**Kick-off: high-voltage micro servo**

We need a small hobby servo: a geared motor that turns a splined output to a commanded angle. The customer sells online to builders of model aircraft, small cars and robot joints. Most returns in this class are stripped gears and torn leads, and each one eats the profit on several sales.

**Performance at 8.4 V**
- 0.59 N m (6 kgf cm) at stall, 500 deg/s unloaded.
- 0.2 N m lasting: 1 kg on a 20 mm arm.
- 180 degrees of travel for pulses of 500 to 2,500 microseconds.
- No more than 1.5 degrees of free play at the output.
- Runs from 4.8 to 8.4 V, in air up to 40 °C.
- A jam must not burn it out. Full torque is needed for one second from cold.

**Fit**
- Mounting opening 24.2 x 12.4 mm, with one M2 screw at each end, 28.4 mm apart.
- At most 18.5 mm below the mounting face and 15 mm above it.
- At most 15 g without the lead.
- Takes standard 25-tooth, 4.9 mm horns, held by an M2 screw on the axis. Users push them on with up to 50 N.
- Three-way plug for 0.64 mm square pins at 2.54 mm pitch.

**Handling**
- Posted in a bag in a padded envelope: a 1 m drop must not break it.
- The lead must stand a 10 N pull.
- Dust and grass are normal. Water is not.

**Business**
- 100,000 a year. Retail is about USD 25, so factory cost should stay under USD 7.
- The maker is a small-drives works with die casting, sintering, stamping, moulding, machining, grinding and gear cutting down to module 0.3. Regular suppliers cover springs, plating, heat treatment, wire forms, motors, bearings and electronics.

---

### What the torque does inside a 12 mm case

The opening leaves room for a case 23.8 x 12 mm. With 0.9 mm walls, 10.2 mm of width is left inside, and that limits every wheel.

Load cases:
- Stall: 0.59 N m, which is 29 N on a 20 mm horn.
- Lasting: 1 kg × 9.81 × 0.02 m = 0.196 N m.
- Fitting a horn: 50 N straight down.

A 10 x 12 mm coreless motor fits the width. It gives 3.9 mN m per amp. At 8.4 V, with 7.6 ohm of winding and about 0.4 ohm of bridge and lead, it draws 1.05 A stalled and gives 4.1 mN m.

### Main choices

| Question | Taken | Alternative | Why it loses |
|---|---|---|---|
| Motor position | upright, beside the sensor | lying lengthwise | motor and 1.5 mm pinion take 13.5 of 22 mm inside; 8.5 mm is left for a 9 mm sensor, and a right-angle mesh is needed |
| Meshes | four | three | see below: a wheel over 14 mm across |
| Motor type | coreless | iron armature | the ratio multiplies rotor inertia by 222², about 49,000; a 0.5 g rotor keeps reversals quick |
| Gear metal | steel in the last two meshes, bronze and brass before | bronze throughout | yields in the last mesh |
| Output | drawn brass spline rod with a steel wheel | one hardened steel piece | a spline to cut on each of 100,000 shafts |
| Case | three mouldings | milled aluminium middle | cools better, but costs machine time on every servo |
| Sensor | potentiometer | magnetic encoder | dearer; the carbon track will wear |

### Four meshes on two axes

Going from 4.1 mN m to 0.59 N m takes 144:1 before losses. At 0.9 efficiency a mesh, three meshes need 197:1, or 5.8 each. An 8-tooth pinion would then need a 47-tooth wheel, 14 mm across at module 0.3. Four meshes need 219:1, or 3.85 each, and a 31-tooth wheel is 9.6 mm over its tips.

The teeth are 7:31, 8:31, 9:30 and 8:31, or 222:1. Torque is 4.1 mN m × 222 × 0.65 = 0.59 N m. Speed is 20,000 rpm / 222 = 90 rpm, or 540 deg/s before gear friction.

The gears stand on two axes 5.85 mm apart: a fixed 1.2 mm pin, and the output axis itself, where the centre gear spins on the output's spindle. Module 0.3 is the finest the works cuts, so all meshes have it.

### Where bronze stops being enough

The last mesh carries 0.59 N m / 4.65 mm = 127 N, or 135 N normal to the flank, over a 3 mm face. With flank radii of 0.41 and 1.59 mm, contact stress is √(45 N/mm × 60,400 MPa × 3.07/mm / π) = 1,630 MPa for a bronze pair. Hard bronze stands about 800 MPa. A steel pair is stiffer and sees 2,230 MPa, and case-hardened flanks stand about 2,400 MPa briefly. But where one tooth pair first carries everything, the radii are 0.25 and 1.75 mm and steel sees 2,730 MPa. The face must grow past 3 × (2,730/2,400)² = 3.9 mm.

The third mesh carries 38 N over 1.2 mm and sees 2,110 MPa at that point in steel. The second carries 12 N and sees 970 MPa in bronze, the first 3.5 N over 0.5 mm and 910 MPa in brass on bronze. Both are overloaded and need hardened steel or wider faces. Root bending, which strips teeth, is still to be worked out.

A hob cannot run out against a wheel. Each compound gear is therefore a pinion with a turned-down stub, pressed through a separate wheel.

### Keeping horn loads off the sensor

A 4 x 8 x 2 mm ball bearing sits in the tower, and a 1.5 mm spindle runs in a bronze bush 10.9 mm below it, centre to centre. If horn and tooth forces point the same way, the ball bearing takes 29 × 15.3/10.9 + 135 × 6.7/10.9 = 124 N, against a static rating of about 140 N.

If they oppose, the bush takes up to 64 N. At the shaft's mouth, 5.2 mm away, the spindle bends at 64 × 5.2 / 0.331 mm³ = 1,000 MPa. Brass would fold, so the spindle is separate and hardened. The centre gear's tooth forces, left out here, lower both bearing loads.

A push on the horn passes from the shaft's end through the centre pinion to a pad on the deck. The potentiometer only grips a flat on the spindle.

Past the commanded travel, a steel lug meets faces in the top cover at 95 degrees each way.

### Pieces and how they are made

| Pieces | Material | Process and what it asks |
|---|---|---|
| Top cover, middle case, bottom cover | PA6-GF30 | injection moulded in two-plate moulds; every feature drawn along the output axis |
| Motor pinion | brass C360 | turned, hobbed |
| Bottom and centre wheels | phosphor bronze | blanked from strip, reamed, hobbed |
| Bottom pinion | phosphor bronze | turned, hobbed, riveted into its wheel |
| Centre and top pinions | 16MnCr5 | turned, hobbed, case-hardened, ground on the stub |
| Top and output wheels | 16MnCr5 | turned, broached, hobbed, case-hardened |
| Stop cam | steel DC01 | stamped flat |
| Output spindle | 100Cr6 | cut and pointed on a header, hardened, ground |
| Output shaft | brass C360 | sawn from spline rod, turned, tapped, milled |
| Control board | FR4 | four layers, all parts on top |

Bought: motor, potentiometer, ball bearing, bush, shim, gear pin, four 1.2 x 20 mm screws, lead and plug.

The moulded seats set the gear axes. Their core pins are adjusted after the first shots to hold the axes within 0.05 mm.

### Board, lead and heat

The board lies under motor and sensor, and both are soldered straight into it, so the lead is the only loose wiring. Ribs from the deck clamp the board onto ledges in the bottom cover. The mounting opening leaves at most 0.4 mm free at the case's end, too little for the lead's three 0.9 mm cores. The bottom cover's end wall is therefore set back 1.6 mm behind a notch, and the board stops short of it. The cores rise from the board, bend over this wall and turn down in the notch, within the 23.8 mm. The wall stands up past the seam, 0.7 mm from the middle case, and pinches the cores there when the case closes.

At stall the winding takes 1.05² × 7.6 = 8.4 W. With the 0.5 g rotor counted as copper, it warms by 44 K a second. After one second its resistance is up 16%, leaving 0.91 A and 0.51 N m; full torque for that second needs a winding of lower resistance. The controller must cut back at 110 °C, about 2 s from 20 °C or 1.6 s from 40 °C. At the lasting torque I estimate a rise of 65 K.

### Assembly and service

1. Press the gear pairs, lap their bores, and build up the output gear with spindle, bearing, shim, cam and wheel.
2. Solder motor, sensor and lead to the board in a jig, then test.
3. Press bush and pin into the deck. Push the electrics in from below, with glue on motor and sensor.
4. Drop in the bottom, centre and top gears, then the output gear. Its flat enters the sensor one way only.
5. Grease, fit both covers with the cores hanging in the notch, and drive four screws from below.

Taking out the screws and lifting the top cover gives access to the gears.

### Check against the brief

| Target | Verdict |
|---|---|
| Stall 0.59 N m | missed as drawn; motor and ratio give 0.59 cold, but three meshes are overloaded |
| Lasting 0.2 N m in 40 °C air | to be tested; about 105 °C estimated, winding good to 125 °C |
| 500 deg/s | to be tested; 540 before gear friction |
| 180 degrees | travel met; 190 between stops, 220 on the sensor track; the pulse range is to be tested with the controller's program |
| Free play 1.5 degrees | to be tested; 1.2 estimated |
| 4.8 to 8.4 V | to be tested; stall torque falls to about 0.34 N m at 4.8 V |
| Jam | to be tested; depends on the controller's program. One second of full torque is missed, at 0.51 N m |
| Opening and screws | met; 23.8 x 12 mm in 24.2 x 12.4 mm, 2.2 mm holes 28.4 mm apart; the 0.9 mm cores turn down in a notch 1.6 mm deep, within the 23.8 mm |
| Below and above the face | met; 16.4 of 18.5 mm and 13.5 of 15 mm |
| 15 g | met; 12 g nominal, about 13 g by summing the pieces |
| Horn and plug | met; 25 teeth on 4.9 mm, M2, 2.54 mm pitch for 0.64 mm pins |
| 50 N push, 1 m drop, 10 N pull | to be tested |
| Dust | to be tested; lips at both seams, no gasket; the 0.4 mm gap round the shaft leads to an open bearing and needs a seal |
| 100,000 a year | to be tested in a pilot run; moulding, stamping and bar work suit it |
| USD 7 | not costed; every piece is to be priced before release; mouldings, spline rod, potentiometer and bronze early gears serve it |

Trade-offs, and what stays open:
- Stall is a brief peak, but the flanks stay overloaded until those three meshes change.
- If the sensor fails, the lug loads the nylon stop at 137 N / (0.95 × 1.15 mm) = 125 MPa, about its limit, and the running rotor's blow comes on top. The stop needs taller faces or a steel insert.
- By estimate, some 0.2% of a lot will have a tight mesh and must be caught at final test.
- There is no brake. With the power off, only gear and motor friction hold the load.

design.py (build123d, millimetres) builds the pieces and their assembly, and ends with product, the parts list, where each made piece names the folder of its shop programs. Its other words: bodies: what moves as one, the first standing still; joins: how the copies of a body hold; joints: a tree, each at 0 in the pose drawn; stops: copies that meet at the end of a range; couples: gears, screws, belts and cables; cables: drawn only; order: each copy with the way it comes from, and how far; show: about six seconds of the product at work; stands: false if it is held, hung or bolted down; mounted: what a wall, door or bench holds; set: formed after fitting; yearly: how many are made in a year; spec: the ratings, loads, sizes and flows of such a product; drives: what moves each axis; tools: tool points with their payload; tolerances: datums, sizes and fits that matter, by piece. Part 1 of 2:

FILE: design.py
"""High-voltage micro servo: coreless motor, four spur meshes, potentiometer feedback, 25-tooth output."""
import math

from build123d import *


# Case. The three mouldings share one origin, the middle of the base.
CASE_L = 23.8
CASE_W = 12
CASE_H = 26.4
CASE_CORNER = 0.6
CASE_EDGE = 0.35
SMALL_EDGE = 0.2
SEAM_EDGE = 0.08
LOWER_SEAM = 5.8
UPPER_SEAM = 16.4
SHOULDER = 22.3
DRAFT = 0.5
WALL = 0.9
LEAD_IN = 0.3
INSIDE_ROUND = 0.25
ROOM_CORNER = 0.5
LIP_T = 0.4  # locating lips at both seams
LIP_H = 0.6
LIP_PLAY = 0.1  # the gear pin and the bearing locate the top cover
LIP_DRAFT = 2
LIP_INSET = 3  # from the corners
FLOOR_T = 0.8
DECK_TOP = 14.6
DECK_T = 0.8
DECK_UNDER = DECK_TOP - DECK_T

# Ears, for two M2 screws
EAR_SPAN = 33
EAR_T = 1.8
EAR_HOLE = 2.2
EAR_PITCH = 28.4
EAR_SLOT = 1.3
EAR_BLEND = 0.3
EAR_POCKET_L = 3.4
EAR_POCKET_W = 2.7
EAR_POCKET_PITCH = 7.7
EAR_POCKET_DEPTH = 0.8

# Tower
LARGE_LOBE = 11.86
SMALL_LOBE = 7.6
LOBE_BLEND = 0.5
TOWER_STEP = 25.3
STEP_IN = 0.55
SPLINE_HOLE = 5.1

# Case screws
SCREW_D = 1.2
SCREW_L = 20
SCREW_THREAD_L = 6
SCREW_SHANK = 1
SCREW_PITCH = 0.4
SCREW_HEAD_D = 2
SCREW_HEAD_H = 0.65
SCREW_HEAD_ROUND = 0.4
CROSS_L = 1.2
CROSS_W = 0.3
CROSS_DEPTH = 0.45
CROSS_TAPER = 10
SCREW_INSET = 1.25
SCREW_HOLE = 1.3
SCREW_MOUTH = 1.5  # lower end of the drafted holes in the middle case
SCREW_PILOT = 1
PILOT_END = 21.3
HEAD_RECESS = 2.55
HEAD_SEAT = 0.7
BOSS = 2.7  # corner bosses, from the outer faces
SCREW_X = CASE_L / 2 - SCREW_INSET
SCREW_Y = CASE_W / 2 - SCREW_INSET

# Teeth: 7:31, 8:31, 9:30 and 8:31, 222:1 in all
MODULE = 0.3  # the finest hob, so the first meshes have it too
PRESSURE_ANGLE = 20
SHIFT = 0.5  # plus on the pinions, minus on the wheels
BACKLASH = 0.01  # off the teeth of the pinions and of the output wheel
WHEEL_BACKLASH = 0.03  # off the teeth of the first three wheels, whose lash hardly reaches the output
TOPPING = 0.1  # off the pinions' diameter, to keep a land on the tips
WHEEL_TEETH = 31
PINION_TEETH = 8
MOTOR_TEETH = 7
CENTRE_PINION_TEETH = 9  # one more, for a rim round the spindle
TOP_WHEEL_TEETH = WHEEL_TEETH + PINION_TEETH - CENTRE_PINION_TEETH
FIRST_STAGE = WHEEL_TEETH / MOTOR_TEETH
THIRD_STAGE = TOP_WHEEL_TEETH / CENTRE_PINION_TEETH
STAGE = WHEEL_TEETH / PINION_TEETH

# Axes: the gear pin stands in the middle of the case. The moulds' core pins are set after the first shots to hold these distances within 0.05.
# The running plays open a mesh by up to 0.03 more; every contact ratio is then still 1 or over.
OUTPUT_X = -MODULE * (WHEEL_TEETH + PINION_TEETH) / 2
MOTOR_X = MODULE * (WHEEL_TEETH + MOTOR_TEETH) / 2
SEAT_POSITION = 0.1  # diameter of the zone in which a seat's axis lies
DECK_SEAT_BAND = 0.035  # each way on the diameters of the seats in the deck
TOWER_SEAT_BAND = 0.05  # and of those in the top cover
TRAVEL = 90  # commanded each way, for pulses of 500 to 2500 microseconds
STOP_ANGLE = 95

# Compound gears: each pinion's teeth are turned down to a stub, which is pressed through its wheel up to the shoulder.
# Both stacks are drawn resting on their pads.
BOTTOM_FACE = 0.5
CENTRE_FACE = 1.2
TOP_FACE = 1.2
OUTPUT_FACE = 3
WHEEL_GAP = 0.35  # between wheels that overlap
END_PLAY = 0.15  # of each of the two stacks
RUNNING_PLAY = 0.02  # on the diameter
BOTTOM_HOLE = 2.5  # reamed; the stub's teeth grip it like a knurl
CENTRE_HOLE = 3  # likewise
TOP_HOLE = 2.7  # splined to the stub's teeth
TOP_HOLE_CORE = 2.2
FLANK_PLAY = 0.02  # of each tooth in the splined hole
PRESS = 0.02  # interference of the stubs and of the spindle
RIVET_D = 2.8  # the bottom wheel is too thin for a press alone: the ends of its stub's teeth are riveted over
BREAK = 0.1  # chamfer on small turned edges; a stub stands out of its wheel by as much
TOOTH_LEAD = 0.2  # chamfer where a wheel slides into mesh
PAD_D = 3  # thrust pad of the bottom gear
CENTRE_PAD_D = 4.6  # thrust pad of the centre gear; it takes the push on the horn
CENTRE_PAD_END = 0.8  # from the output axis, clear of the bottom wheel
CENTRE_PAD_SLOT = 1.7
BOTTOM_Z = 14.85
CENTRE_Z = BOTTOM_Z + BOTTOM_FACE + WHEEL_GAP
TOP_Z = CENTRE_Z + CENTRE_FACE + WHEEL_GAP
OUTPUT_Z = TOP_Z + TOP_FACE + WHEEL_GAP
CAM_Z = OUTPUT_Z + OUTPUT_FACE
GEAR_CEILING = CAM_Z + WHEEL_GAP
BOTTOM_PINION_L = TOP_Z - BOTTOM_Z
CENTRE_PINION_L = OUTPUT_Z - CENTRE_Z + BREAK
TOP_PINION_L = GEAR_CEILING - END_PLAY - TOP_Z + BREAK
GEAR_ROOM_D = 10.1

# Gear pin: pressed to the floor of its hole in the deck, a slip fit in the top cover
PIN_D = 1.2
PIN_L = 12
PIN_BORE = PIN_D + RUNNING_PLAY
PIN_SEAT_L = 1.5
PIN_Z = BOTTOM_Z - BREAK - PIN_SEAT_L
PIN_BOSS_D = 2.7
PIN_CORE_D = 4.9  # coring round the pin's upper boss
PIN_PRESS = 0.01  # no more than the nylon bears

# Stop cam: a plate on the shaft's square, shut in between the output wheel and the bearing's shim
CAM_D = 7.2
CAM_L = 1.5
CAM_PLAY = 0.04
LUG_W = 2.4
LUG_REACH = 4.95
SHIM_D = 6
SHIM_T = 0.2

# Upper output bearing MR84, 4 x 8 x 2
BEARING_BORE = 4
BEARING_D = 8
BEARING_W = 2
INNER_RING_D = 5
OUTER_RING_BORE = 7
BEARING_Z = CAM_Z + CAM_L + SHIM_T
SEAT_PLAY = 0.02  # the top cover lifts off the bearing

# Lower output bearing: a hardened spindle, pressed into the output shaft, runs in a bronze bush in the deck.
# The centre gear spins on it, and its flat, below the bush, turns the potentiometer.
SPINDLE_D = 1.5
SPINDLE_L = 15
SPINDLE_GRIP = 4.5
SPINDLE_FLAT = 0.3
SPINDLE_FLAT_L = 4.2
SPINDLE_BORE = SPINDLE_D + RUNNING_PLAY
SPINDLE_Z = OUTPUT_Z + SPINDLE_GRIP - SPINDLE_L
BUSH_D = 3
BUSH_L = 2
BUSH_PRESS = 0.03
BUSH_Z = DECK_TOP - BUSH_L

# Output shaft: 25T servo spline, 4.9 mm, with an M2 horn screw
SPLINE_TEETH = 25
SPLINE_D = 4.9
SPLINE_ROOT = 4.4
SPLINE_LAND = 0.12
SPLINE_TOP = 29.9
SPLINE_L = 2.85
SPLINE_ROUND = 0.5
SPLINE_TAPER = 0.4
JOURNAL_D = BEARING_BORE  # k5
COLLAR_D = 4.3
RELIEF_W = 0.5
RELIEF_D = 3.85
DRIVE_SQUARE = 3.2
DRIVE_PRESS = 0.02
DRIVE_SINK = 3.6  # lead-in of the wheel's square hole
HORN_THREAD = 2
HORN_PITCH = 0.4
HORN_THREAD_L = 4.5
HORN_DRILL_L = 5.6
HORN_SINK = 2.4
SHAFT_L = SPLINE_TOP - OUTPUT_Z
DRIVE_L = BEARING_Z - OUTPUT_Z

# Coreless motor 10 x 12
MOTOR_D = 10
MOTOR_L = 12
MOTOR_EDGE = 1.2
MOTOR_NOSE_D = 3.5
MOTOR_NOSE_H = 0.5
MOTOR_SHAFT = 1
CAN_T = 0.45
BRUSH_CAP_L = 1.8
BRUSH_CAP_PROUD = 0.4  # the plastic cap keeps the can off the board
KEY_D = 1  # peg on the cap: the motor goes on the board one way only
KEY_X = 3.3
WINDING_D = 8.8
WINDING_T = 0.5
WINDING_L = 8.3
COMMUTATOR_T = 0.8
AIR_GAP = 0.15
MOTOR_SEAT_L = 3
GLUE_GAP = 0.1  # on the diameter
PILOT_PLAY = 0.02  # of the motor's nose in the deck
TERMINAL_D = 0.6
TERMINAL_PITCH = 7
TERMINAL_L = 0.8
MOTOR_PINION_L = 1.5
MOTOR_PINION_Z = 14.45
MOTOR_PRESS = 0.015

# Potentiometer, on its own legs; its hollow shaft floats in the housing and grips the spindle's flat
POT_D = 9
POT_FLATS = 8
POT_H = 2.4
POT_TOP = 12
POT_SHAFT = 3
POT_GRIP = 0.03
POT_FLOAT = 0.2  # each way, along and across the axis
POT_TAG_Y = 3
POT_TAG_PITCH = 1.6
POT_TAG_D = 0.4
WIPER_D = 6.4
WIPER_T = 0.8

# Four ribs key the potentiometer and run on down to the board: the outer pair flanks its neck, the inner pair clamps it
RIB_T = 0.9
RIB_W = 1
RIB_GAP = 8.06  # at the deck
RIB_PITCH = 3
PARTITION_T = 0.8
CLAMP_X = OUTPUT_X + RIB_PITCH / 2
GUIDE_X = OUTPUT_X - RIB_PITCH / 2

# Control board; its parts face the potentiometer, and all its wires and pins are soldered from below
BOARD_L = 21.4  # before the lead's end is cut back to BOARD_END
BOARD_W = 9.6
BOARD_T = 0.6
BOARD_CHAMFER = 2.5
NECK_W = 8.2
NECK_ROUND = 0.5
NECK_X = GUIDE_X + RIB_T
LEDGE_L = 2  # in the bottom cover, under the clamping ribs
TERMINAL_HOLE = 0.8
KEY_HOLE = 1.1
WIRE_HOLE = 0.6
LEAD_HOLE_X = -7.7
LEAD_HOLE_PITCH = 1.6
BOARD_TOP = DECK_UNDER - MOTOR_L
BOARD_Z = BOARD_TOP - BOARD_T
TAIL_Z = BOARD_TOP - TERMINAL_L

# Lead, with a three-way servo plug of 2.54 mm pitch
LEAD_D = 0.9
NOTCH_W = 3  # in the bottom cover's end wall, at the output end; the lead turns down in it, within the case's length
JAW_BACK = -9.35  # of the wall behind the notch
JAW_TOP = 7.3  # above the seam this wall is a jaw, 0.7 from the middle case: it squeezes the insulation, as the lead's strain relief
LEAD_X = -10.65  # between jaw and middle case
BOARD_END = JAW_BACK + 0.3
PLUG_L = 14
PLUG_W = 7.9
PLUG_T = 2.6
PLUG_PITCH = 2.54
PLUG_BEVEL = 0.6
CRIMP_L = 3
CRIMP_W = 1.7
SOCKET_L = 6
SOCKET_W = 0.9  # for 0.64 mm square pins
LATCH_L = 4
LATCH_W = 1.4
LATCH_DEPTH = 0.4
LEAD_BEND = 3.8  # radius of the middle core
PLUG_X = -2.5  # the 180 mm lead is drawn short, laid behind the case
PLUG_Y = 10.2

UP = (Align.CENTER, Align.CENTER, Align.MIN)
DOWN = (Align.CENTER, Align.CENTER, Align.MAX)


def level(z):
    return Plane.XY.offset(z)


def polar(radius, angle):
    return radius * math.cos(math.radians(angle)), radius * math.sin(math.radians(angle))


def drafted(face, start, end, angle=DRAFT, rounding=0):
    """A prism between two heights that narrows away from the first; its far edges may be rounded."""
    way = (0, 0, 1 if end > start else -1)
    with BuildPart() as prism:
        extrude(level(start) * face, abs(end - start), dir=way)
        draft([f for f in prism.faces() if abs(f.normal_at().Z) < 0.5], Plane((0, 0, start), z_dir=way), angle)
        if rounding:
            fillet(prism.edges().group_by(Axis((0, 0, 0), way))[-1], rounding)
    return prism.part


def corner_blocks(size):
    """Squares in the four corners of the case, rounded about the screws."""
    with BuildSketch() as blocks:
        with GridLocations(CASE_L, CASE_W, 2, 2):
            RectangleRounded(2 * size, 2 * size, size - SCREW_INSET)
    return blocks.sketch


def case_room(boss=BOSS):
    """The room inside the walls, between the screw bosses, with rounded corners."""
    bosses = corner_blocks(boss)
    with BuildSketch() as room:
        Rectangle(CASE_L - 2 * WALL, CASE_W - 2 * WALL)
        add(bosses, mode=Mode.SUBTRACT)
        offset(amount=-ROOM_CORNER)
        offset(amount=ROOM_CORNER)
    return room.sketch


def lips():
    """Four straight lips along the inside of a rim."""
    with BuildSketch() as strips:
        with GridLocations(0, CASE_W - 2 * WALL + LIP_T, 1, 2):
            Rectangle(CASE_L - 2 * LIP_INSET, LIP_T)
        with GridLocations(CASE_L - 2 * WALL + LIP_T, 0, 2, 1):
            Rectangle(LIP_T, CASE_W - 2 * LIP_INSET)
    return strips.sketch


def rebate():
    """The step that takes the lips of the moulding below."""
    with BuildSketch() as step:
        Rectangle(CASE_L - 2 * (LIP_INSET - 2 * LIP_PLAY), CASE_W - 2 * (WALL - LIP_T - LIP_PLAY))
        Rectangle(CASE_L - 2 * (WALL - LIP_T - LIP_PLAY), CASE_W - 2 * (LIP_INSET - 2 * LIP_PLAY))
    return step.sketch


def end_strip(start, end, width):
    """A rectangle between two places along the case, for the notch of the lead and the wall behind it."""
    with BuildSketch() as strip:
        with Locations((start, 0)):
            Rectangle(end - start, width, align=(Align.MIN, Align.CENTER))
    return strip.sketch


def lobes(inset):
    with BuildSketch() as outline:
        with Locations((OUTPUT_X, 0)):
            Circle(LARGE_LOBE / 2 - inset)
        Circle(SMALL_LOBE / 2 - inset)
        fillet([v for v in outline.vertices() if abs(v.Y) > 1], LOBE_BLEND + inset)
    return outline.sketch


def spindle_section(undersize):
    """The spindle's flatted end; the flat faces -X, as the stop's lug does."""
    with BuildSketch() as section:
        Circle((SPINDLE_D - undersize) / 2)
        with Locations((SPINDLE_FLAT + undersize / 2 - SPINDLE_D / 2, 0)):
            Rectangle(SPINDLE_D, SPINDLE_D, align=(Align.MAX, Align.CENTER), mode=Mode.SUBTRACT)
    return section.sketch


def rib(x, side, width, end):
    """A rib from the deck down along a side wall."""
    with BuildSketch() as section:
        with Locations((x, side * (RIB_GAP + width) / 2)):
            Rectangle(RIB_T, width)
    return drafted(section.sketch, DECK_UNDER, end)


def board_outline():
    with BuildSketch() as outline:
        Rectangle(BOARD_L, BOARD_W)
        chamfer(outline.vertices(), BOARD_CHAMFER)
        with Locations((NECK_X - BOARD_L / 2, 0)):
            with GridLocations(0, NECK_W + BOARD_W, 1, 2):
                RectangleRounded(BOARD_L, BOARD_W, NECK_ROUND, mode=Mode.SUBTRACT)
        with Locations((BOARD_END, 0)):
            Rectangle(BOARD_L, BOARD_W, align=(Align.MAX, Align.CENTER), mode=Mode.SUBTRACT)
    return outline.sketch


def drive_square(undersize=0):
    """The square on the output shaft; the journal's round is left on its corners."""
    with BuildSketch() as section:
        Circle((JOURNAL_D - undersize) / 2)
        Rectangle(DRIVE_SQUARE - undersize, DRIVE_SQUARE - undersize, mode=Mode.INTERSECT)
    return section.sketch


def cam_section():
    """Hub and lug of the stop cam; at mid-travel the lug points away from the gears."""
    with BuildSketch() as section:
        Rectangle(LUG_REACH, LUG_W, align=(Align.MAX, Align.CENTER))
        Circle(LUG_REACH, mode=Mode.INTERSECT)
        Circle(CAM_D / 2)
        fillet(section.vertices().filter_by_position(Axis.X, -CAM_D / 2, 0), INSIDE_ROUND)
    return section.sketch


def wheel_d(teeth):
    return MODULE * (teeth + 2 - 2 * SHIFT)


def pinion_d(teeth):
    return MODULE * (teeth + 2 + 2 * SHIFT) - TOPPING


def tooth_gaps(teeth, shift, tip_d, backlash=BACKLASH):
    """The gaps of an involute gear that has a tooth on +X."""
    pitch_r = MODULE * teeth / 2
    alpha = math.radians(PRESSURE_ANGLE)
    base_r = pitch_r * math.cos(alpha)
    root_r = pitch_r - MODULE * (1.25 - shift)
    half_tooth = (math.pi / 2 + 2 * shift * math.tan(alpha) - backlash / MODULE) / teeth

    def flank(r):
        roll = math.acos(min(1, base_r / r))
        return polar(r, math.degrees(math.pi / teeth - half_tooth - (math.tan(alpha) - alpha) + (math.tan(roll) - roll)))

    foot_r, end_r = root_r + 0.45 * MODULE, tip_d / 2 + BACKLASH
    upper = [flank(foot_r + (end_r - foot_r) * k / 5) for k in range(6)]
    lower = [(x, -y) for x, y in upper]
    with BuildSketch() as gap:
        with BuildLine():
            Spline(*upper)
            Polyline(upper[-1], (end_r + MODULE, 0), lower[-1])
            Spline(*lower)
            if shift > 0:
                # The hob leaves a pinion's root deep at its sides, where the wheel's tips pass
                foot_x, foot_y = upper[0]
                corner_x = root_r - (foot_x - root_r) / 6
                Bezier(upper[0], (corner_x, foot_y), (corner_x, -foot_y), lower[0], weights=[1, 2, 2, 1])
            else:
                ThreePointArc(upper[0], (root_r, 0), lower[0])
        make_face()
    with BuildSketch() as gaps:
        with PolarLocations(0, teeth, start_angle=180 / teeth):
            add(gap.sketch)
    return gaps.sketch


def splined_hole():
    """The hole in the top wheel: tight on the tips of the stub's teeth, free on their flanks."""
    gaps = tooth_gaps(PINION_TEETH, SHIFT, pinion_d(PINION_TEETH), BACKLASH - FLANK_PLAY)
    with BuildSketch() as hole:
        Circle(TOP_HOLE / 2)
        add(gaps, mode=Mode.SUBTRACT)
        Circle(TOP_HOLE_CORE / 2)
    return hole.sketch


def spline_section():
    """Corners of the 25T servo spline."""
    pitch, land = 360 / SPLINE_TEETH, math.degrees(SPLINE_LAND / SPLINE_D)
    tooth = [(SPLINE_ROOT, land / 2 - pitch / 2), (SPLINE_D, -land), (SPLINE_D, land), (SPLINE_ROOT, pitch / 2 - land / 2)]
    return [polar(d / 2, 90 + k * pitch + angle) for k in range(SPLINE_TEETH) for d, angle in tooth]


def make_top_cover():
    roof = SHOULDER - WALL
    seat_top = BEARING_Z + BEARING_W + END_PLAY
    track_top = CAM_Z + CAM_L + 2 * END_PLAY
    tower_foot = SHOULDER - 2 * CASE_EDGE
    with BuildPart() as ears:
        with BuildSketch(level(UPPER_SEAM)):
            RectangleRounded(EAR_SPAN, CASE_W, CASE_CORNER)
        extrude(amount=EAR_T, taper=DRAFT)
        fillet(ears.edges().group_by(Axis.Z)[-1], SMALL_EDGE)
    with BuildPart() as tower:
        extrude(level(tower_foot) * lobes(0), TOWER_STEP - tower_foot, taper=DRAFT)
        fillet(tower.edges().group_by(Axis.Z)[-1], SMALL_EDGE)
        extrude(level(TOWER_STEP) * lobes(STEP_IN), CASE_H - TOWER_STEP, taper=DRAFT)
        fillet(tower.edges().group_by(Axis.Z)[-1], SMALL_EDGE)
    with BuildPart() as cover:
        with BuildSketch(level(UPPER_SEAM)):
            RectangleRounded(CASE_L, CASE_W, CASE_CORNER)
        extrude(amount=SHOULDER - UPPER_SEAM, taper=DRAFT)
        fillet(cover.edges().group_by(Axis.Z)[-1], CASE_EDGE)
        add(ears.part)
        add(tower.part)
        # Blends at the roots of the ears
        root_x = CASE_L / 2 - EAR_T * math.tan(math.radians(DRAFT))
        with BuildSketch(Plane.XZ):
            with Locations((0, UPPER_SEAM + EAR_T)):
                Rectangle(2 * (root_x + EAR_BLEND), EAR_BLEND, align=(Align.CENTER, Align.MIN))
            with Locations((0, UPPER_SEAM + EAR_T + EAR_BLEND)):
                with GridLocations(2 * (root_x + EAR_BLEND) - BREAK / 5, 0, 2, 1):
                    Circle(EAR_BLEND, mode=Mode.SUBTRACT)
        extrude(amount=CASE_W / 2 - CASE_CORNER, both=True)
        # Mounting holes, open to the tips, and pockets under the ears
        with BuildSketch(level(UPPER_SEAM)):
            with GridLocations(EAR_PITCH, 0, 2, 1):
                Circle(EAR_HOLE / 2)
            with GridLocations(EAR_SPAN, 0, 2, 1):
                Rectangle(EAR_SPAN - EAR_PITCH, EAR_SLOT)
        extrude(amount=EAR_T, mode=Mode.SUBTRACT)
        with BuildSketch(level(UPPER_SEAM)):
            with GridLocations(CASE_L + EAR_POCKET_L + SMALL_EDGE, EAR_POCKET_PITCH, 2, 2):
                RectangleRounded(EAR_POCKET_L, EAR_POCKET_W, LEAD_IN)
        extrude(amount=EAR_POCKET_DEPTH, taper=4 * DRAFT, mode=Mode.SUBTRACT)
        # Gear room, rebate and pilot holes
        add(drafted(case_room(), UPPER_SEAM, roof, rounding=INSIDE_ROUND), mode=Mode.SUBTRACT)
        add(drafted(rebate(), UPPER_SEAM, UPPER_SEAM + LIP_H + BREAK, LIP_DRAFT), mode=Mode.SUBTRACT)
        with BuildSketch(level(UPPER_SEAM)):
            with Locations((OUTPUT_X, 0)):
                Circle(GEAR_ROOM_D / 2)
            Circle(PIN_CORE_D / 2)
        extrude(amount=GEAR_CEILING - UPPER_SEAM, mode=Mode.SUBTRACT)
        with Locations(-level(UPPER_SEAM)):
            with GridLocations(2 * SCREW_X, 2 * SCREW_Y, 2, 2):
                CounterSinkHole(SCREW_PILOT / 2, SCREW_HOLE / 2, PILOT_END - UPPER_SEAM, 60)
        # The track of the cam's lug; its two end faces are the stops
        apex = LUG_W / 2 / math.sin(math.radians(STOP_ANGLE))
        with BuildSketch(level(GEAR_CEILING).shift_origin((OUTPUT_X, 0, GEAR_CEILING))):
            Circle(GEAR_ROOM_D / 2)
            with Locations((apex, 0)):
                Polygon((0, 0), polar(GEAR_ROOM_D, STOP_ANGLE - 180), (GEAR_ROOM_D, 0), polar(GEAR_ROOM_D, 180 - STOP_ANGLE), align=None, mode=Mode.SUBTRACT)
        extrude(amount=track_top - GEAR_CEILING, mode=Mode.SUBTRACT)
        # Bearing seat, whose shoulder touches the outer ring only
        seat_r = (BEARING_D + SEAT_PLAY) / 2
        with BuildSketch(Plane.XZ.shift_origin((OUTPUT_X, 0, 0))):
            Polygon((0, GEAR_CEILING), (seat_r + RUNNING_PLAY, GEAR_CEILING), (seat_r, track_top), (seat_r, seat_top),
                    (OUTER_RING_BORE / 2, seat_top), (OUTER_RING_BORE / 2, seat_top + BREAK), (SPLINE_HOLE / 2, seat_top + BREAK),
                    (SPLINE_HOLE / 2, CASE_H), (0, CASE_H), align=None)
        revolve(axis=Axis((OUTPUT_X, 0, 0), (0, 0, 1)), mode=Mode.SUBTRACT)
        with Locations((OUTPUT_X, 0, track_top)):
            Cone(seat_r + LEAD_IN / 2, seat_r - LEAD_IN / 2, 2 * LEAD_IN, arc_size=180, rotation=(0, 0, 90), align=(Align.NONE, Align.NONE, Align.MIN), mode=Mode.SUBTRACT)
        # Upper seat of the gear pin, and the coring beside it
        with Locations(-level(GEAR_CEILING)):
            CounterSinkHole(PIN_BORE / 2, (PIN_D + LEAD_IN) / 2, PIN_Z + PIN_L + LEAD_IN - GEAR_CEILING, 60)
        with BuildSketch(level(GEAR_CEILING)):
            Circle(PIN_CORE_D / 2)
            Circle(PIN_BOSS_D / 2, mode=Mode.SUBTRACT)
            with Locations((-WALL / 2, 0)):
                Rectangle(PIN_CORE_D, 2 * PIN_CORE_D, align=(Align.MAX, Align.CENTER), mode=Mode.SUBTRACT)
        extrude(amount=TOWER_STEP - GEAR_CEILING, taper=DRAFT, mode=Mode.SUBTRACT)
    return cover.part


def make_middle_case():
    pocket_r = CASE_W / 2 - WALL
    seat_r = (MOTOR_D + GLUE_GAP) / 2
    seat_z = DECK_UNDER - MOTOR_SEAT_L
    corner = MOTOR_EDGE - BREAK
    rebate_top = LOWER_SEAM + LIP_H + BREAK
    room = case_room()
    with BuildSketch() as sensor_room:
        add(room)
        with Locations((MOTOR_X, 0)):
            Circle(pocket_r + PARTITION_T, mode=Mode.SUBTRACT)
            Rectangle(CASE_L, CASE_L, align=(Align.MIN, Align.CENTER), mode=Mode.SUBTRACT)
        fillet(sensor_room.vertices().group_by(Axis.X)[-1], CASE_CORNER)
    with BuildPart() as case:
        with BuildSketch(level(LOWER_SEAM)):
            RectangleRounded(CASE_L, CASE_W, CASE_CORNER)
        extrude(amount=UPPER_SEAM - LOWER_SEAM, taper=DRAFT)
        rims = case.edges().group_by(Axis.Z)
        chamfer(rims[0] + rims[-1], SEAM_EDGE)
        # Lips and gear deck, with the thrust pads of the two stacks
        extrude(level(UPPER_SEAM) * lips(), LIP_H, taper=LIP_DRAFT)
        add(drafted(room, UPPER_SEAM, DECK_TOP, LIP_DRAFT, INSIDE_ROUND), mode=Mode.SUBTRACT)
        with Locations((0, 0, DECK_TOP)):
            Cylinder(PAD_D / 2, BOTTOM_Z - BREAK - DECK_TOP, align=UP)
        with BuildSketch(level(DECK_TOP).shift_origin((OUTPUT_X, 0, DECK_TOP))):
            Circle(CENTRE_PAD_D / 2)
            with Locations((CENTRE_PAD_D / 2, 0)):
                SlotCenterToCenter(CENTRE_PAD_D, CENTRE_PAD_SLOT, mode=Mode.SUBTRACT)
            with Locations((CENTRE_PAD_END, 0)):
                Rectangle(CENTRE_PAD_D, CENTRE_PAD_D, align=(Align.MIN, Align.CENTER), mode=Mode.SUBTRACT)
        extrude(amount=CENTRE_Z - BREAK - DECK_TOP)
        # Sensor room, with the bosses of the gear pin and of the bush, which is pressed up against the centre pad
        add(drafted(sensor_room.sketch, LOWER_SEAM, DECK_UNDER, rounding=INSIDE_ROUND), mode=Mode.SUBTRACT)
        with Locations((0, 0, DECK_UNDER)):
            Cylinder(PIN_BOSS_D / 2, DECK_UNDER - PIN_Z + DECK_T, align=DOWN)
        with Locations((OUTPUT_X, 0, BUSH_Z)):
            Cylinder(BUSH_D / 2 + WALL, DECK_UNDER - BUSH_Z, align=UP)
        with Locations(-level(BUSH_Z)):
            with Locations((OUTPUT_X, 0)):
                CounterSinkHole((BUSH_D - BUSH_PRESS) / 2, (BUSH_D + LEAD_IN / 2) / 2, BUSH_L, 60)
        # Motor pocket: drafted mouth, parallel seat, hole for nose and pinion
        with BuildSketch(Plane.XZ.shift_origin((MOTOR_X, 0, 0))):
            Polygon((0, LOWER_SEAM), (pocket_r, LOWER_SEAM), (seat_r, seat_z), (seat_r, DECK_UNDER - corner), (seat_r - corner, DECK_UNDER),
                    ((MOTOR_NOSE_D + PILOT_PLAY) / 2, DECK_UNDER), ((MOTOR_NOSE_D + PILOT_PLAY) / 2, DECK_TOP), (0, DECK_TOP), align=None)
        revolve(axis=Axis((MOTOR_X, 0, 0), (0, 0, 1)), mode=Mode.SUBTRACT)
        # Seat of the gear pin, rebate, the land that grips the lead, and screw holes
        with Locations((0, 0, PIN_Z + PIN_SEAT_L)):
            CounterSinkHole((PIN_D - PIN_PRESS) / 2, (PIN_D + BREAK) / 2, PIN_SEAT_L, 60)
        add(drafted(rebate(), LOWER_SEAM, rebate_top, LIP_DRAFT), mode=Mode.SUBTRACT)
        with Locations((WALL - CASE_L / 2, 0, LOWER_SEAM)):
            Box(WALL - LIP_T / 2, NOTCH_W - 2 * LIP_PLAY, LIP_H + BREAK, align=(Align.MAX, Align.CENTER, Align.MIN))
        with Locations((0, 0, LOWER_SEAM)):
            with GridLocations(2 * SCREW_X, 2 * SCREW_Y, 2, 2):
                Cone(SCREW_MOUTH / 2, SCREW_HOLE / 2, UPPER_SEAM - LOWER_SEAM, align=UP, mode=Mode.SUBTRACT)
        # Ribs: part of the walls above the rebate, free posts below it; the guides end in a lead-in
        for side in (-1, 1):
            for x, end in ((CLAMP_X, BOARD_TOP), (GUIDE_X, TAIL_Z)):
                add(rib(x, side, RIB_W + WALL / 2, rebate_top))
                add(rib(x, side, RIB_W, end))
        chamfer(case.edges().group_by(Axis.Z)[0].filter_by(Axis.X).sort_by(lambda edge: abs(edge.center().Y))[:2], LEAD_IN)
    return case.part


def make_bottom_cover():
    with BuildPart() as cover:
        with BuildSketch(-level(LOWER_SEAM)):
            RectangleRounded(CASE_L, CASE_W, CASE_CORNER)
        extrude(amount=LOWER_SEAM, taper=DRAFT)
        fillet(cover.edges().group_by(Axis.Z)[0], CASE_EDGE)
        for recess in corner_blocks(HEAD_RECESS).faces():
            add(drafted(recess, 0, HEAD_SEAT, 4 * DRAFT), mode=Mode.SUBTRACT)
        # Room for the board, with a ledge under each clamping rib; the ribs' tips bed down as the screws are drawn
        add(drafted(case_room(), LOWER_SEAM, FLOOR_T, rounding=INSIDE_ROUND), mode=Mode.SUBTRACT)
        with Locations((CLAMP_X, 0, FLOOR_T)):
            with GridLocations(0, RIB_GAP + RIB_W + WALL / 2, 1, 2):
                Box(LEDGE_L, RIB_W + WALL / 2, BOARD_Z - FLOOR_T, align=UP)
        # Lips, the set-back end wall with its jaw, the notch for the lead in front of them, and screw holes
        extrude(level(LOWER_SEAM) * lips(), LIP_H, taper=LIP_DRAFT)
        add(drafted(end_strip(WALL / 2 - CASE_L / 2, JAW_BACK, NOTCH_W + 2 * WALL), FLOOR_T, LOWER_SEAM))
        add(drafted(end_strip(LEAD_X, JAW_BACK, NOTCH_W - 2 * LIP_PLAY), FLOOR_T, JAW_TOP))
        add(drafted(end_strip(-CASE_L, JAW_BACK - WALL, NOTCH_W + LIP_PLAY), 0, JAW_TOP + BREAK), mode=Mode.SUBTRACT)
        fillet(cover.edges().group_by(Axis.Z)[-1].filter_by(Axis.Y), LEAD_IN)
        with Locations((0, 0, LOWER_SEAM)):
            with GridLocations(2 * SCREW_X, 2 * SCREW_Y, 2, 2):
                Hole(SCREW_HOLE / 2, LOWER_SEAM)
    return cover.part


def wheel(teeth, face, hole, sink, backlash=WHEEL_BACKLASH):
    """sink: the diameter of the lead-in on the upper face."""
    tip_d = wheel_d(teeth)
    with BuildPart() as gear:
        Cylinder(tip_d / 2, face, align=UP)
        extrude(tooth_gaps(teeth, -SHIFT, tip_d, backlash), face, dir=(0, 0, 1), mode=Mode.SUBTRACT)
        extrude(hole, face, dir=(0, 0, 1), mode=Mode.SUBTRACT)
        with Locations((0, 0, face)):
            Cone(0, sink / 2, sink / 2, align=DOWN, mode=Mode.SUBTRACT)
    return gear.part


def pinion(teeth, length, face, hole, bore, rivet_d=0):
    """face and hole are those of its wheel."""
    tip_d = pinion_d(teeth)
    stub_r, tip_r, shoulder = (hole + PRESS) / 2, tip_d / 2, face + BREAK
    stub_end = [(rivet_d / 2, 0), (rivet_d / 2, BREAK)] if rivet_d else [(stub_r - BREAK, 0)]
    with BuildPart() as gear:
        with BuildSketch(Plane.XZ):
            Polygon((bore / 2, BREAK), (bore / 2 + BREAK, 0), *stub_end, (stub_r, BREAK), (stub_r, shoulder), (tip_r, shoulder),
                    (tip_r, length - TOOTH_LEAD), (tip_r - TOOTH_LEAD, length), (bore / 2, length), align=None)
        revolve()
        extrude(tooth_gaps(teeth, SHIFT, tip_d), length, dir=(0, 0, 1), mode=Mode.SUBTRACT)
    return gear.part


def make_bottom_wheel():
    return wheel(WHEEL_TEETH, BOTTOM_FACE, Circle(BOTTOM_HOLE / 2), BOTTOM_HOLE + 2 * BREAK)


def make_centre_wheel():
    return wheel(WHEEL_TEETH, CENTRE_FACE, Circle(CENTRE_HOLE / 2), CENTRE_HOLE + 2 * BREAK)


def make_top_wheel():
    return wheel(TOP_WHEEL_TEETH, TOP_FACE, splined_hole(), TOP_HOLE + BREAK)


def make_bottom_pinion():
    return pinion(PINION_TEETH, BOTTOM_PINION_L, BOTTOM_FACE, BOTTOM_HOLE, PIN_BORE, RIVET_D)


def make_centre_pinion():
    return pinion(CENTRE_PINION_TEETH, CENTRE_PINION_L, CENTRE_FACE, CENTRE_HOLE, SPINDLE_BORE)


def make_top_pinion():
    return pinion(PINION_TEETH, TOP_PINION_L, TOP_FACE, TOP_HOLE, PIN_BORE)


def make_motor_pinion():
    tip_d = pinion_d(MOTOR_TEETH)
    with BuildPart() as gear:
        Cylinder(tip_d / 2, MOTOR_PINION_L, align=UP)
        chamfer(gear.edges().group_by(Axis.Z)[-1], TOOTH_LEAD)
        extrude(tooth_gaps(MOTOR_TEETH, SHIFT, tip_d), MOTOR_PINION_L, dir=(0, 0, 1), mode=Mode.SUBTRACT)
        Hole((MOTOR_SHAFT - MOTOR_PRESS) / 2)
    return gear.part


def make_output_wheel():
    """A piece of its own, so that it can be steel and the spline drawn brass rod."""
    return wheel(WHEEL_TEETH, OUTPUT_FACE, drive_square(DRIVE_PRESS), DRIVE_SINK, BACKLASH)


def make_stop_cam():
    with BuildPart() as cam:
        extrude(cam_section(), CAM_L, dir=(0, 0, 1))
        extrude(drive_square(-CAM_PLAY), CAM_L, dir=(0, 0, 1), mode=Mode.SUBTRACT)
    return cam.part


def make_output_spindle():
    with BuildPart() as spindle:
        Cylinder(SPINDLE_D / 2, SPINDLE_L, align=UP)
        chamfer(spindle.edges().filter_by(GeomType.CIRCLE), TOOTH_LEAD)
        with Locations((SPINDLE_FLAT - SPINDLE_D / 2, 0, 0)):
            Box(SPINDLE_D, SPINDLE_D, SPINDLE_FLAT_L, align=(Align.MAX, Align.CENTER, Align.MIN), mode=Mode.SUBTRACT)
    return spindle.part


def make_output_shaft():
    shoulder = DRIVE_L + BEARING_W
    spline_foot = SHAFT_L - SPLINE_L
    journal_r, tip_r = JOURNAL_D / 2, SPLINE_D / 2
    with BuildPart() as shaft:
        with BuildSketch(Plane.XZ) as profile:
            Polygon((0, 0), (journal_r - LEAD_IN, 0), (journal_r, LEAD_IN), (journal_r, shoulder - RELIEF_W), (RELIEF_D / 2, shoulder - RELIEF_W),
                    (RELIEF_D / 2, shoulder), (COLLAR_D / 2, shoulder), (COLLAR_D / 2, spline_foot), (tip_r, spline_foot + SPLINE_TAPER),
                    (tip_r, SHAFT_L), (0, SHAFT_L), align=None)
            fillet(profile.vertices().group_by(Axis.Y)[-1].sort_by(Axis.X)[-1], SPLINE_ROUND)
        revolve()
        with BuildSketch():
            Polygon(*spline_section(), align=None)
        extrude(amount=SHAFT_L, mode=Mode.INTERSECT)
        # Square for the wheel and the cam
        with BuildSketch():
            Circle(tip_r)
            Rectangle(DRIVE_SQUARE, DRIVE_SQUARE, mode=Mode.SUBTRACT)
        extrude(amount=DRIVE_L, mode=Mode.SUBTRACT)
        # Thread for the horn screw, and the spindle's seat
        core_r = (HORN_THREAD - HORN_PITCH) / 2
        with Locations((0, 0, SHAFT_L)):
            CounterSinkHole(HORN_THREAD / 2, HORN_SINK / 2, HORN_THREAD_L, 90)
            Hole(core_r, HORN_DRILL_L)
        with Locations((0, 0, SHAFT_L - HORN_DRILL_L)):
            Cone(0, core_r, core_r * math.tan(math.radians(20)), align=DOWN, mode=Mode.SUBTRACT)
        with Locations(-level(0)):
            CounterSinkHole((SPINDLE_D - PRESS) / 2, (SPINDLE_D + LEAD_IN) / 2, SHAFT_L, 90)
    return shaft.part


def make_control_board():
    with BuildPart() as board:
        with BuildSketch():
            add(board_outline())
            with Locations((MOTOR_X, 0)):
                with GridLocations(0, TERMINAL_PITCH, 1, 2):
                    Circle(TERMINAL_HOLE / 2, mode=Mode.SUBTRACT)
            with Locations((MOTOR_X + KEY_X, 0)):
                Circle(KEY_HOLE / 2, mode=Mode.SUBTRACT)
            with Locations((LEAD_HOLE_X, 0)):
                with GridLocations(0, LEAD_HOLE_PITCH, 1, 3):
                    Circle(WIRE_HOLE / 2, mode=Mode.SUBTRACT)
            with Locations((OUTPUT_X, POT_TAG_Y)):
                with GridLocations(POT_TAG_PITCH, 0, 3, 1):
                    Circle(WIRE_HOLE / 2, mode=Mode.SUBTRACT)
        extrude(amount=BOARD_T)
    return board.part


def make_motor_can():
    """Can, magnet, brush cap and terminals; the front face lies on z = 0."""
    with BuildPart() as can:
        Cylinder(MOTOR_D / 2, MOTOR_L - BRUSH_CAP_PROUD, align=DOWN)
        chamfer(can.edges().group_by(Axis.Z)[-1], MOTOR_EDGE)
        Cylinder(MOTOR_NOSE_D / 2, MOTOR_NOSE_H, align=UP)
        with Locations((0, 0, -MOTOR_L)):
            Cylinder(MOTOR_D / 2 - CAN_T, BRUSH_CAP_PROUD, align=UP)
            with GridLocations(0, TERMINAL_PITCH, 1, 2):
                Cylinder(TERMINAL_D / 2, TERMINAL_L, align=DOWN)
            with Locations((KEY_X, 0)):
                Cylinder(KEY_D / 2, BOARD_T, align=DOWN)
        with Locations((0, 0, MOTOR_NOSE_H)):
            Hole((MOTOR_SHAFT + RUNNING_PLAY) / 2, MOTOR_NOSE_H + MOTOR_L - BRUSH_CAP_L / 2)
        # Room of the winding, between the magnet and the can
        floor, magnet_r = BRUSH_CAP_L - MOTOR_L, WINDING_D / 2 - WINDING_T - AIR_GAP
        top, magnet_foot = floor + WINDING_L + 2 * AIR_GAP, floor + COMMUTATOR_T + 2 * AIR_GAP
        with BuildSketch(Plane.XZ):
            Polygon((0, floor), (MOTOR_D / 2 - CAN_T, floor), (MOTOR_D / 2 - CAN_T, top), (magnet_r, top), (magnet_r, magnet_foot), (0, magnet_foot), align=None)
        revolve(mode=Mode.SUBTRACT)
    return can.part


def make_motor_rotor():
    """Shaft, commutator disc and self-supporting winding."""
    tip = MOTOR_PINION_Z + MOTOR_PINION_L - DECK_UNDER
    foot = BRUSH_CAP_L / 2 + BREAK - MOTOR_L
    with BuildPart() as rotor:
        with Locations((0, 0, BRUSH_CAP_L + AIR_GAP - MOTOR_L)):
            Cylinder(WINDING_D / 2, WINDING_L, align=UP)
            with Locations((0, 0, COMMUTATOR_T)):
                Cylinder(WINDING_D / 2 - WINDING_T, WINDING_L, align=UP, mode=Mode.SUBTRACT)
        with Locations((0, 0, foot)):
            Cylinder(MOTOR_SHAFT / 2, tip - foot, align=UP)
        chamfer(rotor.edges().group_by(Axis.Z)[-1], BREAK)
    return rotor.part


def make_pot_body():
    """Housing and three legs; the top face lies on z = 0."""
    with BuildPart() as body:
        Cylinder(POT_D / 2, POT_H, align=DOWN)
        Box(2 * POT_D, POT_FLATS, POT_H, align=DOWN, mode=Mode.INTERSECT)
        Hole(POT_SHAFT / 2 + POT_FLOAT, POT_H)
        with Locations((0, 0, -POT_H / 2)):
            Cylinder(WIPER_D / 2 + POT_FLOAT, WIPER_T + 2 * POT_FLOAT, mode=Mode.SUBTRACT)
        with Locations((0, POT_TAG_Y, -POT_H)):
            with GridLocations(POT_TAG_PITCH, 0, 3, 1):
                Cylinder(POT_TAG_D / 2, POT_TOP - POT_H - TAIL_Z, align=DOWN)
    return body.part


def make_pot_shaft():
    """Hollow acetal shaft with its wiper disc. It grips without lash, and slips along the spindle under a few newtons."""
    with BuildPart() as shaft:
        Cylinder(POT_SHAFT / 2, POT_H, align=DOWN)
        with Locations((0, 0, -POT_H / 2)):
            Cylinder(WIPER_D / 2, WIPER_T)
        extrude(spindle_section(POT_GRIP), POT_H, dir=(0, 0, -1), mode=Mode.SUBTRACT)
        Cone(0, SPINDLE_D / 2 + LEAD_IN, SPINDLE_D / 2 + LEAD_IN, align=DOWN, mode=Mode.SUBTRACT)
    return shaft.part


def make_bush():
    with BuildPart() as bush:
        Cylinder(BUSH_D / 2, BUSH_L, align=UP)
        Hole(SPINDLE_BORE / 2)
        chamfer(bush.edges().filter_by(GeomType.CIRCLE), BREAK)
    return bush.part


def make_shim():
    with BuildPart() as shim:
        Cylinder(SHIM_D / 2, SHIM_T, align=UP)
        Hole((JOURNAL_D + CAM_PLAY) / 2)
    return shim.part


def make_bearing_inner_ring():
    with BuildPart() as ring:
        Cylinder(INNER_RING_D / 2, BEARING_W, align=UP)
        with Locations((0, 0, BEARING_W / 2)):
            Cylinder(OUTER_RING_BORE / 2 - SEAT_PLAY, BEARING_W / 2)  # balls and cage
        Hole(BEARING_BORE / 2)
    return ring.part


def make_bearing_outer_ring():
    with BuildPart() as ring:
        Cylinder(BEARING_D / 2, BEARING_W, align=UP)
        chamfer(ring.edges().filter_by(GeomType.CIRCLE), BREAK)
        Hole(OUTER_RING_BORE / 2)
    return ring.part


def make_gear_pin():
    with BuildPart() as pin:
        Cylinder(PIN_D / 2, PIN_L, align=UP)
        chamfer(pin.edges().filter_by(GeomType.CIRCLE), BREAK)
    return pin.part


def make_case_screw():
    """Thread-forming pan head screw with a cross recess; the head bears on z = 0."""
    with BuildPart() as screw:
        Cylinder(SCREW_HEAD_D / 2, SCREW_HEAD_H, align=UP)
        fillet(screw.edges().group_by(Axis.Z)[-1], SCREW_HEAD_ROUND)
        with BuildSketch(-level(SCREW_HEAD_H)):
            Rectangle(CROSS_L, CROSS_W)
            Rectangle(CROSS_W, CROSS_L)
        extrude(amount=CROSS_DEPTH, taper=CROSS_TAPER, mode=Mode.SUBTRACT)
        Cylinder(SCREW_SHANK / 2, SCREW_L, align=DOWN)
        with Locations((0, 0, -SCREW_L)):
            Cylinder(SCREW_D / 2, SCREW_THREAD_L, align=UP)
        chamfer(screw.edges().group_by(Axis.Z)[0], LEAD_IN)
    return screw.part


def make_plug():
    """Three sockets at 2.54 mm pitch; two bevels key it. The lead enters at x = 0."""
    with BuildPart() as plug:
        with BuildSketch(Plane.YZ) as section:
            Rectangle(PLUG_W, PLUG_T, align=(Align.CENTER, Align.MIN))
            chamfer(section.vertices().group_by(Axis.Y)[-1], PLUG_BEVEL)
        extrude(amount=PLUG_L)
        with Locations((0, 0, PLUG_T / 2)):
            with GridLocations(0, PLUG_PITCH, 1, 3):
                Box(2 * CRIMP_L, CRIMP_W, CRIMP_W, mode=Mode.SUBTRACT)
        with Locations((PLUG_L, 0, PLUG_T / 2)):
            with GridLocations(0, PLUG_PITCH, 1, 3):
                Box(2 * SOCKET_L, SOCKET_W, SOCKET_W, mode=Mode.SUBTRACT)
        with Locations((PLUG_L / 2, 0, PLUG_T)):
            with GridLocations(0, PLUG_PITCH, 1, 3):
                Box(LATCH_L, LATCH_W, LATCH_DEPTH, align=DOWN, mode=Mode.SUBTRACT)
    return plug.part


def meshing(wheel_turn, toward, wheel_teeth, teeth):
    """The turn of a pinion that lies in the direction `toward` from a wheel, so that tooth meets gap."""
    passed = (toward - wheel_turn) * wheel_teeth / 360
    return (toward + 180 - (0.5 - passed) * 360 / teeth) % (360 / teeth)


TOP_TURN = meshing(0, 0, WHEEL_TEETH, PINION_TEETH)
CENTRE_TURN = meshing(TOP_TURN, 180, TOP_WHEEL_TEETH, CENTRE_PINION_TEETH)
BOTTOM_TURN = meshing(CENTRE_TURN, 0, WHEEL_TEETH, PINION_TEETH)
MOTOR_TURN = meshing(BOTTOM_TURN, 0, WHEEL_TEETH, MOTOR_TEETH)


def lead_core(k, colour):
    """One core of the lead, from its hole in the board over the jaw, down the notch and out at its foot to the plug; k is -1, 0 or 1."""
    bend_r = LEAD_BEND - k * LEAD_D
    turn_r = (LEAD_HOLE_X - LEAD_X) / 2
    end_x = LEAD_X - turn_r - BREAK
    return {"d": LEAD_D, "finish": colour, "through": [
        ["case", [LEAD_HOLE_X, k * LEAD_HOLE_PITCH, BOARD_TOP - BOARD_T / 2], [0, 0, 1]],
        ["case", [LEAD_HOLE_X, k * LEAD_D, JAW_TOP], [0, 0, 1]],
        ["case", [LEAD_X + turn_r, k * LEAD_D, JAW_TOP + turn_r], [-1, 0, 0]],
        ["case", [LEAD_X, k * LEAD_D, JAW_TOP], [0, 0, -1]],
        ["case", [end_x + turn_r, k * LEAD_D, PLUG_T / 2 + turn_r], [0, 0, -1]],
        ["case", [end_x, k * LEAD_D, PLUG_T / 2], [-1, 0, 0]],
        ["case", [end_x - bend_r, LEAD_BEND, PLUG_T / 2], [0, 1, 0]],
        ["case", [end_x, LEAD_BEND + bend_r, PLUG_T / 2], [1, 0, 0]],
        ["case", [PLUG_X, PLUG_Y - k * PLUG_PITCH, PLUG_T / 2], [1, 0, 0]],
        ["case", [PLUG_X + CRIMP_L, PLUG_Y - k * PLUG_PITCH, PLUG_T / 2], [1, 0, 0]]]}


def seat(at, band):
    """The tolerance of a moulded hole that sets a gear's axis."""
    return {"at": at, "size": [-band, band], "position": SEAT_POSITION}

if __name__ == "__main__":
    case_screw = make_case_screw()
    screw_places = [Location((i * SCREW_X, j * SCREW_Y, HEAD_SEAT), (180, 0, 0)) for i in (-1, 1) for j in (-1, 1)]
    assembly = Compound(children=[
        Location((0, 0, 0)) * make_middle_case(),  # Middle case-1
        Location((0, 0, 0)) * make_top_cover(),  # Top cover-1
        Location((0, 0, 0)) * make_bottom_cover(),  # Bottom cover-1
        *[place * case_screw for place in screw_places],  # Case screw
        Location((0, 0, PIN_Z)) * make_gear_pin(),  # Gear pin-1
        Location((MOTOR_X, 0, DECK_UNDER)) * make_motor_can(),  # Motor can-1
        Location((MOTOR_X, 0, DECK_UNDER)) * make_motor_rotor(),  # Motor rotor-1
        Location((MOTOR_X, 0, MOTOR_PINION_Z), (0, 0, MOTOR_TURN)) * make_motor_pinion(),  # Motor pinion-1
        Location((0, 0, BOTTOM_Z), (0, 0, BOTTOM_TURN)) * make_bottom_wheel(),  # Bottom wheel-1
        Location((0, 0, BOTTOM_Z - BREAK), (0, 0, BOTTOM_TURN)) * make_bottom_pinion(),  # Bottom pinion-1
        Location((OUTPUT_X, 0, CENTRE_Z), (0, 0, CENTRE_TURN)) * make_centre_wheel(),  # Centre wheel-1
        Location((OUTPUT_X, 0, CENTRE_Z - BREAK), (0, 0, CENTRE_TURN)) * make_centre_pinion(),  # Centre pinion-1
        Location((0, 0, TOP_Z), (0, 0, TOP_TURN)) * make_top_wheel(),  # Top wheel-1
        Location((0, 0, TOP_Z - BREAK), (0, 0, TOP_TURN)) * make_top_pinion(),  # Top pinion-1
        Location((OUTPUT_X, 0, OUTPUT_Z)) * make_output_wheel(),  # Output wheel-1
        Location((OUTPUT_X, 0, OUTPUT_Z)) * make_output_shaft(),  # Output shaft-1
        Location((OUTPUT_X, 0, CAM_Z)) * make_stop_cam(),  # Stop cam-1
        Location((OUTPUT_X, 0, CAM_Z + CAM_L)) * make_shim(),  # Shim-1
        Location((OUTPUT_X, 0, SPINDLE_Z)) * make_output_spindle(),  # Output spindle-1
        Location((OUTPUT_X, 0, BUSH_Z)) * make_bush(),  # Bush-1
        Location((OUTPUT_X, 0, BEARING_Z)) * make_bearing_inner_ring(),  # Bearing inner ring-1
        Location((OUTPUT_X, 0, BEARING_Z)) * make_bearing_outer_ring(),  # Bearing outer ring-1
        Location((OUTPUT_X, 0, POT_TOP)) * make_pot_body(),  # Potentiometer body-1
        Location((OUTPUT_X, 0, POT_TOP)) * make_pot_shaft(),  # Potentiometer shaft-1
        Location((0, 0, BOARD_Z)) * make_control_board(),  # Control board-1
        Location((PLUG_X, PLUG_Y, 0)) * make_plug(),  # Plug-1
    ])

MOTOR = "coreless motor 10 x 12, shaft 1, 8.4 V, 7.6 ohm, 3.9 mN m per A, 20000 rpm, winding to 125 C"
POTENTIOMETER = "hollow-shaft servo potentiometer 9 mm, 5k linear, endless, track 220 deg, D bore 1.5, long legs"
BEARING = "ball bearing MR84, open, 4 x 8 x 2"
GEAR_STEEL = "case-hardening steel 16MnCr5"
CASE_FINISH = "#252d38 plastic"
STALL_TORQUE = 0.59  # N m: 1.05 A x 3.9 mN m per A x 222 x 0.65
Z = [0, 0, 1]
SEAM_FACE = [0, CASE_W / 2 - LIP_T / 2, UPPER_SEAM]
LOWER_PIN_SEAT = [0, 0, PIN_Z + PIN_SEAT_L / 2]
UPPER_PIN_SEAT = [0, 0, BEARING_Z]
BUSH_SEAT = [OUTPUT_X, 0, BUSH_Z + BUSH_L / 2]
BEARING_SEAT = [OUTPUT_X, 0, BEARING_Z + BEARING_W / 2]
MOTOR_PILOT = [MOTOR_X, 0, DECK_UNDER + DECK_T / 2]

product = {
    "name": "High-voltage micro servo, 6 kgf cm",
    "yearly": 100000,
    "pieces": {
        "Top cover": {"folder": "top_cover", "material": "PA6-GF30", "finish": CASE_FINISH},
        "Middle case": {"folder": "middle_case", "material": "PA6-GF30", "finish": CASE_FINISH},
        "Bottom cover": {"folder": "bottom_cover", "material": "PA6-GF30", "finish": CASE_FINISH},
        "Motor pinion": {"folder": "motor_pinion", "material": "brass C360", "finish": "brass"},
        "Bottom wheel": {"folder": "bottom_wheel", "material": "phosphor bronze", "finish": "bronze"},
        "Bottom pinion": {"folder": "bottom_pinion", "material": "phosphor bronze", "finish": "bronze", "set": True},
        "Centre wheel": {"folder": "centre_wheel", "material": "phosphor bronze", "finish": "bronze"},
        "Centre pinion": {"folder": "centre_pinion", "material": GEAR_STEEL, "finish": "steel"},
        "Top wheel": {"folder": "top_wheel", "material": GEAR_STEEL, "finish": "steel"},
        "Top pinion": {"folder": "top_pinion", "material": GEAR_STEEL, "finish": "steel"},
        "Output wheel": {"folder": "output_wheel", "material": GEAR_STEEL, "finish": "steel"},
        "Stop cam": {"folder": "stop_cam", "material": "steel DC01", "finish": "steel"},
        "Output spindle": {"folder": "output_spindle", "material": "bearing steel 100Cr6", "finish": "steel"},
        "Output shaft": {"folder": "output_shaft", "material": "brass C360", "finish": "brass"},
        "Control board": {"folder": "control_board", "material": "FR4", "finish": "green"},
        "Motor can": {"bought": MOTOR, "material": "steel, nickel plated", "finish": "nickel", "grams": 3.0},
        "Motor rotor": {"bought": MOTOR, "material": "copper winding on a steel shaft", "finish": "copper", "grams": 0.5},
        "Potentiometer body": {"bought": POTENTIOMETER, "material": "PBT with tinned legs", "finish": "green plastic", "grams": 0.2},
        "Potentiometer shaft": {"bought": POTENTIOMETER, "material": "acetal", "finish": "black plastic", "grams": 0.05},
        "Bearing inner ring": {"bought": BEARING, "material": "bearing steel", "finish": "steel", "grams": 0.2},
        "Bearing outer ring": {"bought": BEARING, "material": "bearing steel", "finish": "steel", "grams": 0.19},
        "Bush": {"bought": "sintered bronze bush 1.5 x 3 x 2, oiled", "material": "sintered bronze", "finish": "bronze", "grams": 0.07},
        "Shim": {"bought": "shim washer 4 x 6 x 0.2", "material": "stainless steel", "finish": "steel", "grams": 0.02},
        "Gear pin": {"bought": "hardened dowel pin 1.2 x 12, ground", "material": "bearing steel", "finish": "steel", "grams": 0.11},
        "Case screw": {"bought": "thread-forming pan head screw 1.2 x 20, cross recess PH00", "material": "steel, nickel plated", "finish": "nickel", "grams": 0.14,
                       "threads": [{"male": True, "d": SCREW_D, "pitch": -SCREW_PITCH, "from": [0, 0, SCREW_THREAD_L - SCREW_L], "to": [0, 0, -SCREW_L]}]},
        "Plug": {"bought": "servo plug, 3-way, 2.54 mm pitch, 3 A", "material": "PA66 with brass contacts", "finish": "black plastic", "grams": 0.35},
    },
    "bodies": {
        "case": ["Middle case-1"],
        "output": ["Output shaft-1", "Output wheel-1", "Stop cam-1", "Shim-1", "Bearing inner ring-1", "Output spindle-1", "Potentiometer shaft-1"],
        "top gear": ["Top pinion-1", "Top wheel-1"],
        "centre gear": ["Centre pinion-1", "Centre wheel-1"],
        "bottom gear": ["Bottom pinion-1", "Bottom wheel-1"],
        "rotor": ["Motor rotor-1", "Motor pinion-1"],
    },
    # The bearing's rings are push fits that their neighbours shut in; the stop cam is keyed by the square.
    # Hardening and a wheel's press close a pinion's bore by about 0.01, so the maker laps each pair's bore back to size
    # Teeth and pins run in a film of grease that is not drawn
    "joins": [
        ["Motor pinion-1", "Motor rotor-1", "press"],
        ["Bottom pinion-1", "Bottom wheel-1", "stake"],
        ["Centre pinion-1", "Centre wheel-1", "press"],
        ["Top pinion-1", "Top wheel-1", "press"],
        ["Output shaft-1", "Output wheel-1", "press"],
        ["Output spindle-1", "Output shaft-1", "press"],
        ["Output spindle-1", "Potentiometer shaft-1", "press"],
        ["Gear pin-1", "Middle case-1", "press"],
        ["Bush-1", "Middle case-1", "press"],
        ["Potentiometer body-1", "Middle case-1", "glue"],
        ["Motor can-1", "Middle case-1", "glue"],
        ["Control board-1", "Motor can-1", "solder"],
        ["Control board-1", "Potentiometer body-1", "solder"],
    ],
    "joints": [
        {"name": "output", "type": "hinge", "on": "case", "moves": "output", "at": [OUTPUT_X, 0, BEARING_Z + BEARING_W / 2], "axis": Z, "range": [-STOP_ANGLE, STOP_ANGLE]},
        {"name": "top gear", "type": "hinge", "on": "case", "moves": "top gear", "at": [0, 0, TOP_Z + TOP_PINION_L / 2], "axis": Z},
        # The centre gear spins on the spindle, which itself turns with the output; its angle is counted from the case
        {"name": "centre gear", "type": "hinge", "on": "case", "moves": "centre gear", "at": [OUTPUT_X, 0, CENTRE_Z + CENTRE_PINION_L / 2], "axis": Z},
        {"name": "bottom gear", "type": "hinge", "on": "case", "moves": "bottom gear", "at": [0, 0, BOTTOM_Z + BOTTOM_PINION_L / 2], "axis": Z},
        {"name": "rotor", "type": "hinge", "on": "case", "moves": "rotor", "at": [MOTOR_X, 0, DECK_UNDER], "axis": Z},
    ],
    "stops": [{"joint": "output", "at": side * STOP_ANGLE, "between": ["Stop cam-1", "Top cover-1"]} for side in (-1, 1)],
    "couples": [
        {"follows": "top gear", "drive": "output", "ratio": -STAGE, "between": ["Top pinion-1", "Output wheel-1"]},
        {"follows": "centre gear", "drive": "top gear", "ratio": -THIRD_STAGE, "between": ["Centre pinion-1", "Top wheel-1"]},
        {"follows": "bottom gear", "drive": "centre gear", "ratio": -STAGE, "between": ["Bottom pinion-1", "Centre wheel-1"]},
        {"follows": "rotor", "drive": "bottom gear", "ratio": -FIRST_STAGE, "between": ["Motor pinion-1", "Bottom wheel-1"]},
    ],
    # All three figures hold at 8.4 V. The bridge chops at 100 kHz and lets the current run on between pulses, so it is nearly smooth:
    # the rated torque takes 0.23 A and 0.6 W to hold, and 0.36 A and 1.3 W to move, which warms the winding by 65 K.
    "drives": [{"joint": "output", "by": ["Motor can-1", "Motor rotor-1"], "rated": 0.2, "peak": STALL_TORQUE, "speed": 500, "brake": False}],
    # The payload hangs on a 20 mm horn that the user fits; the tool point is put on the spline
    "tools": [{"on": "Output shaft-1", "at": [OUTPUT_X, 0, SPLINE_TOP], "payload_kg": 1}],
    # Supply rail: 4.8 to 8.4 V from the receiver, 1.05 A at stall, by the red and brown cores of the lead to J1.
    # Logic rail: 3.3 V, 8 mA, from the regulator U2, for the controller U1 and the potentiometer.
    # Motor: its two terminals are soldered into the board. The bridge Q1 to Q4 bears 1.7 A, and its wiring lets no leg conduct from plus to minus.
    # At stall the winding warms by 44 K a second. U1 reads the current on the shunt R3 and the case's heat on its own sensor; its program,
    # which is no part of this design, sums the winding's heat and cuts back to 0.36 A at 110 C: after 2 s from cold, 0.4 s from rated load.
    # Command: pulses of 500 to 2500 microseconds on the orange core, to the capture input of U1.
    # Potentiometer: its three legs are soldered into the board; the middle one takes the wiper to an analogue input of U1.
    # There is no brake and no stop button: cutting the supply removes the drive.
    # The cores are drawn round and at full size where the jaw squeezes them and where their stripped ends enter the board
    "cables": [lead_core(-1, "orange plastic"), lead_core(0, "red plastic"), lead_core(1, "brown plastic")],
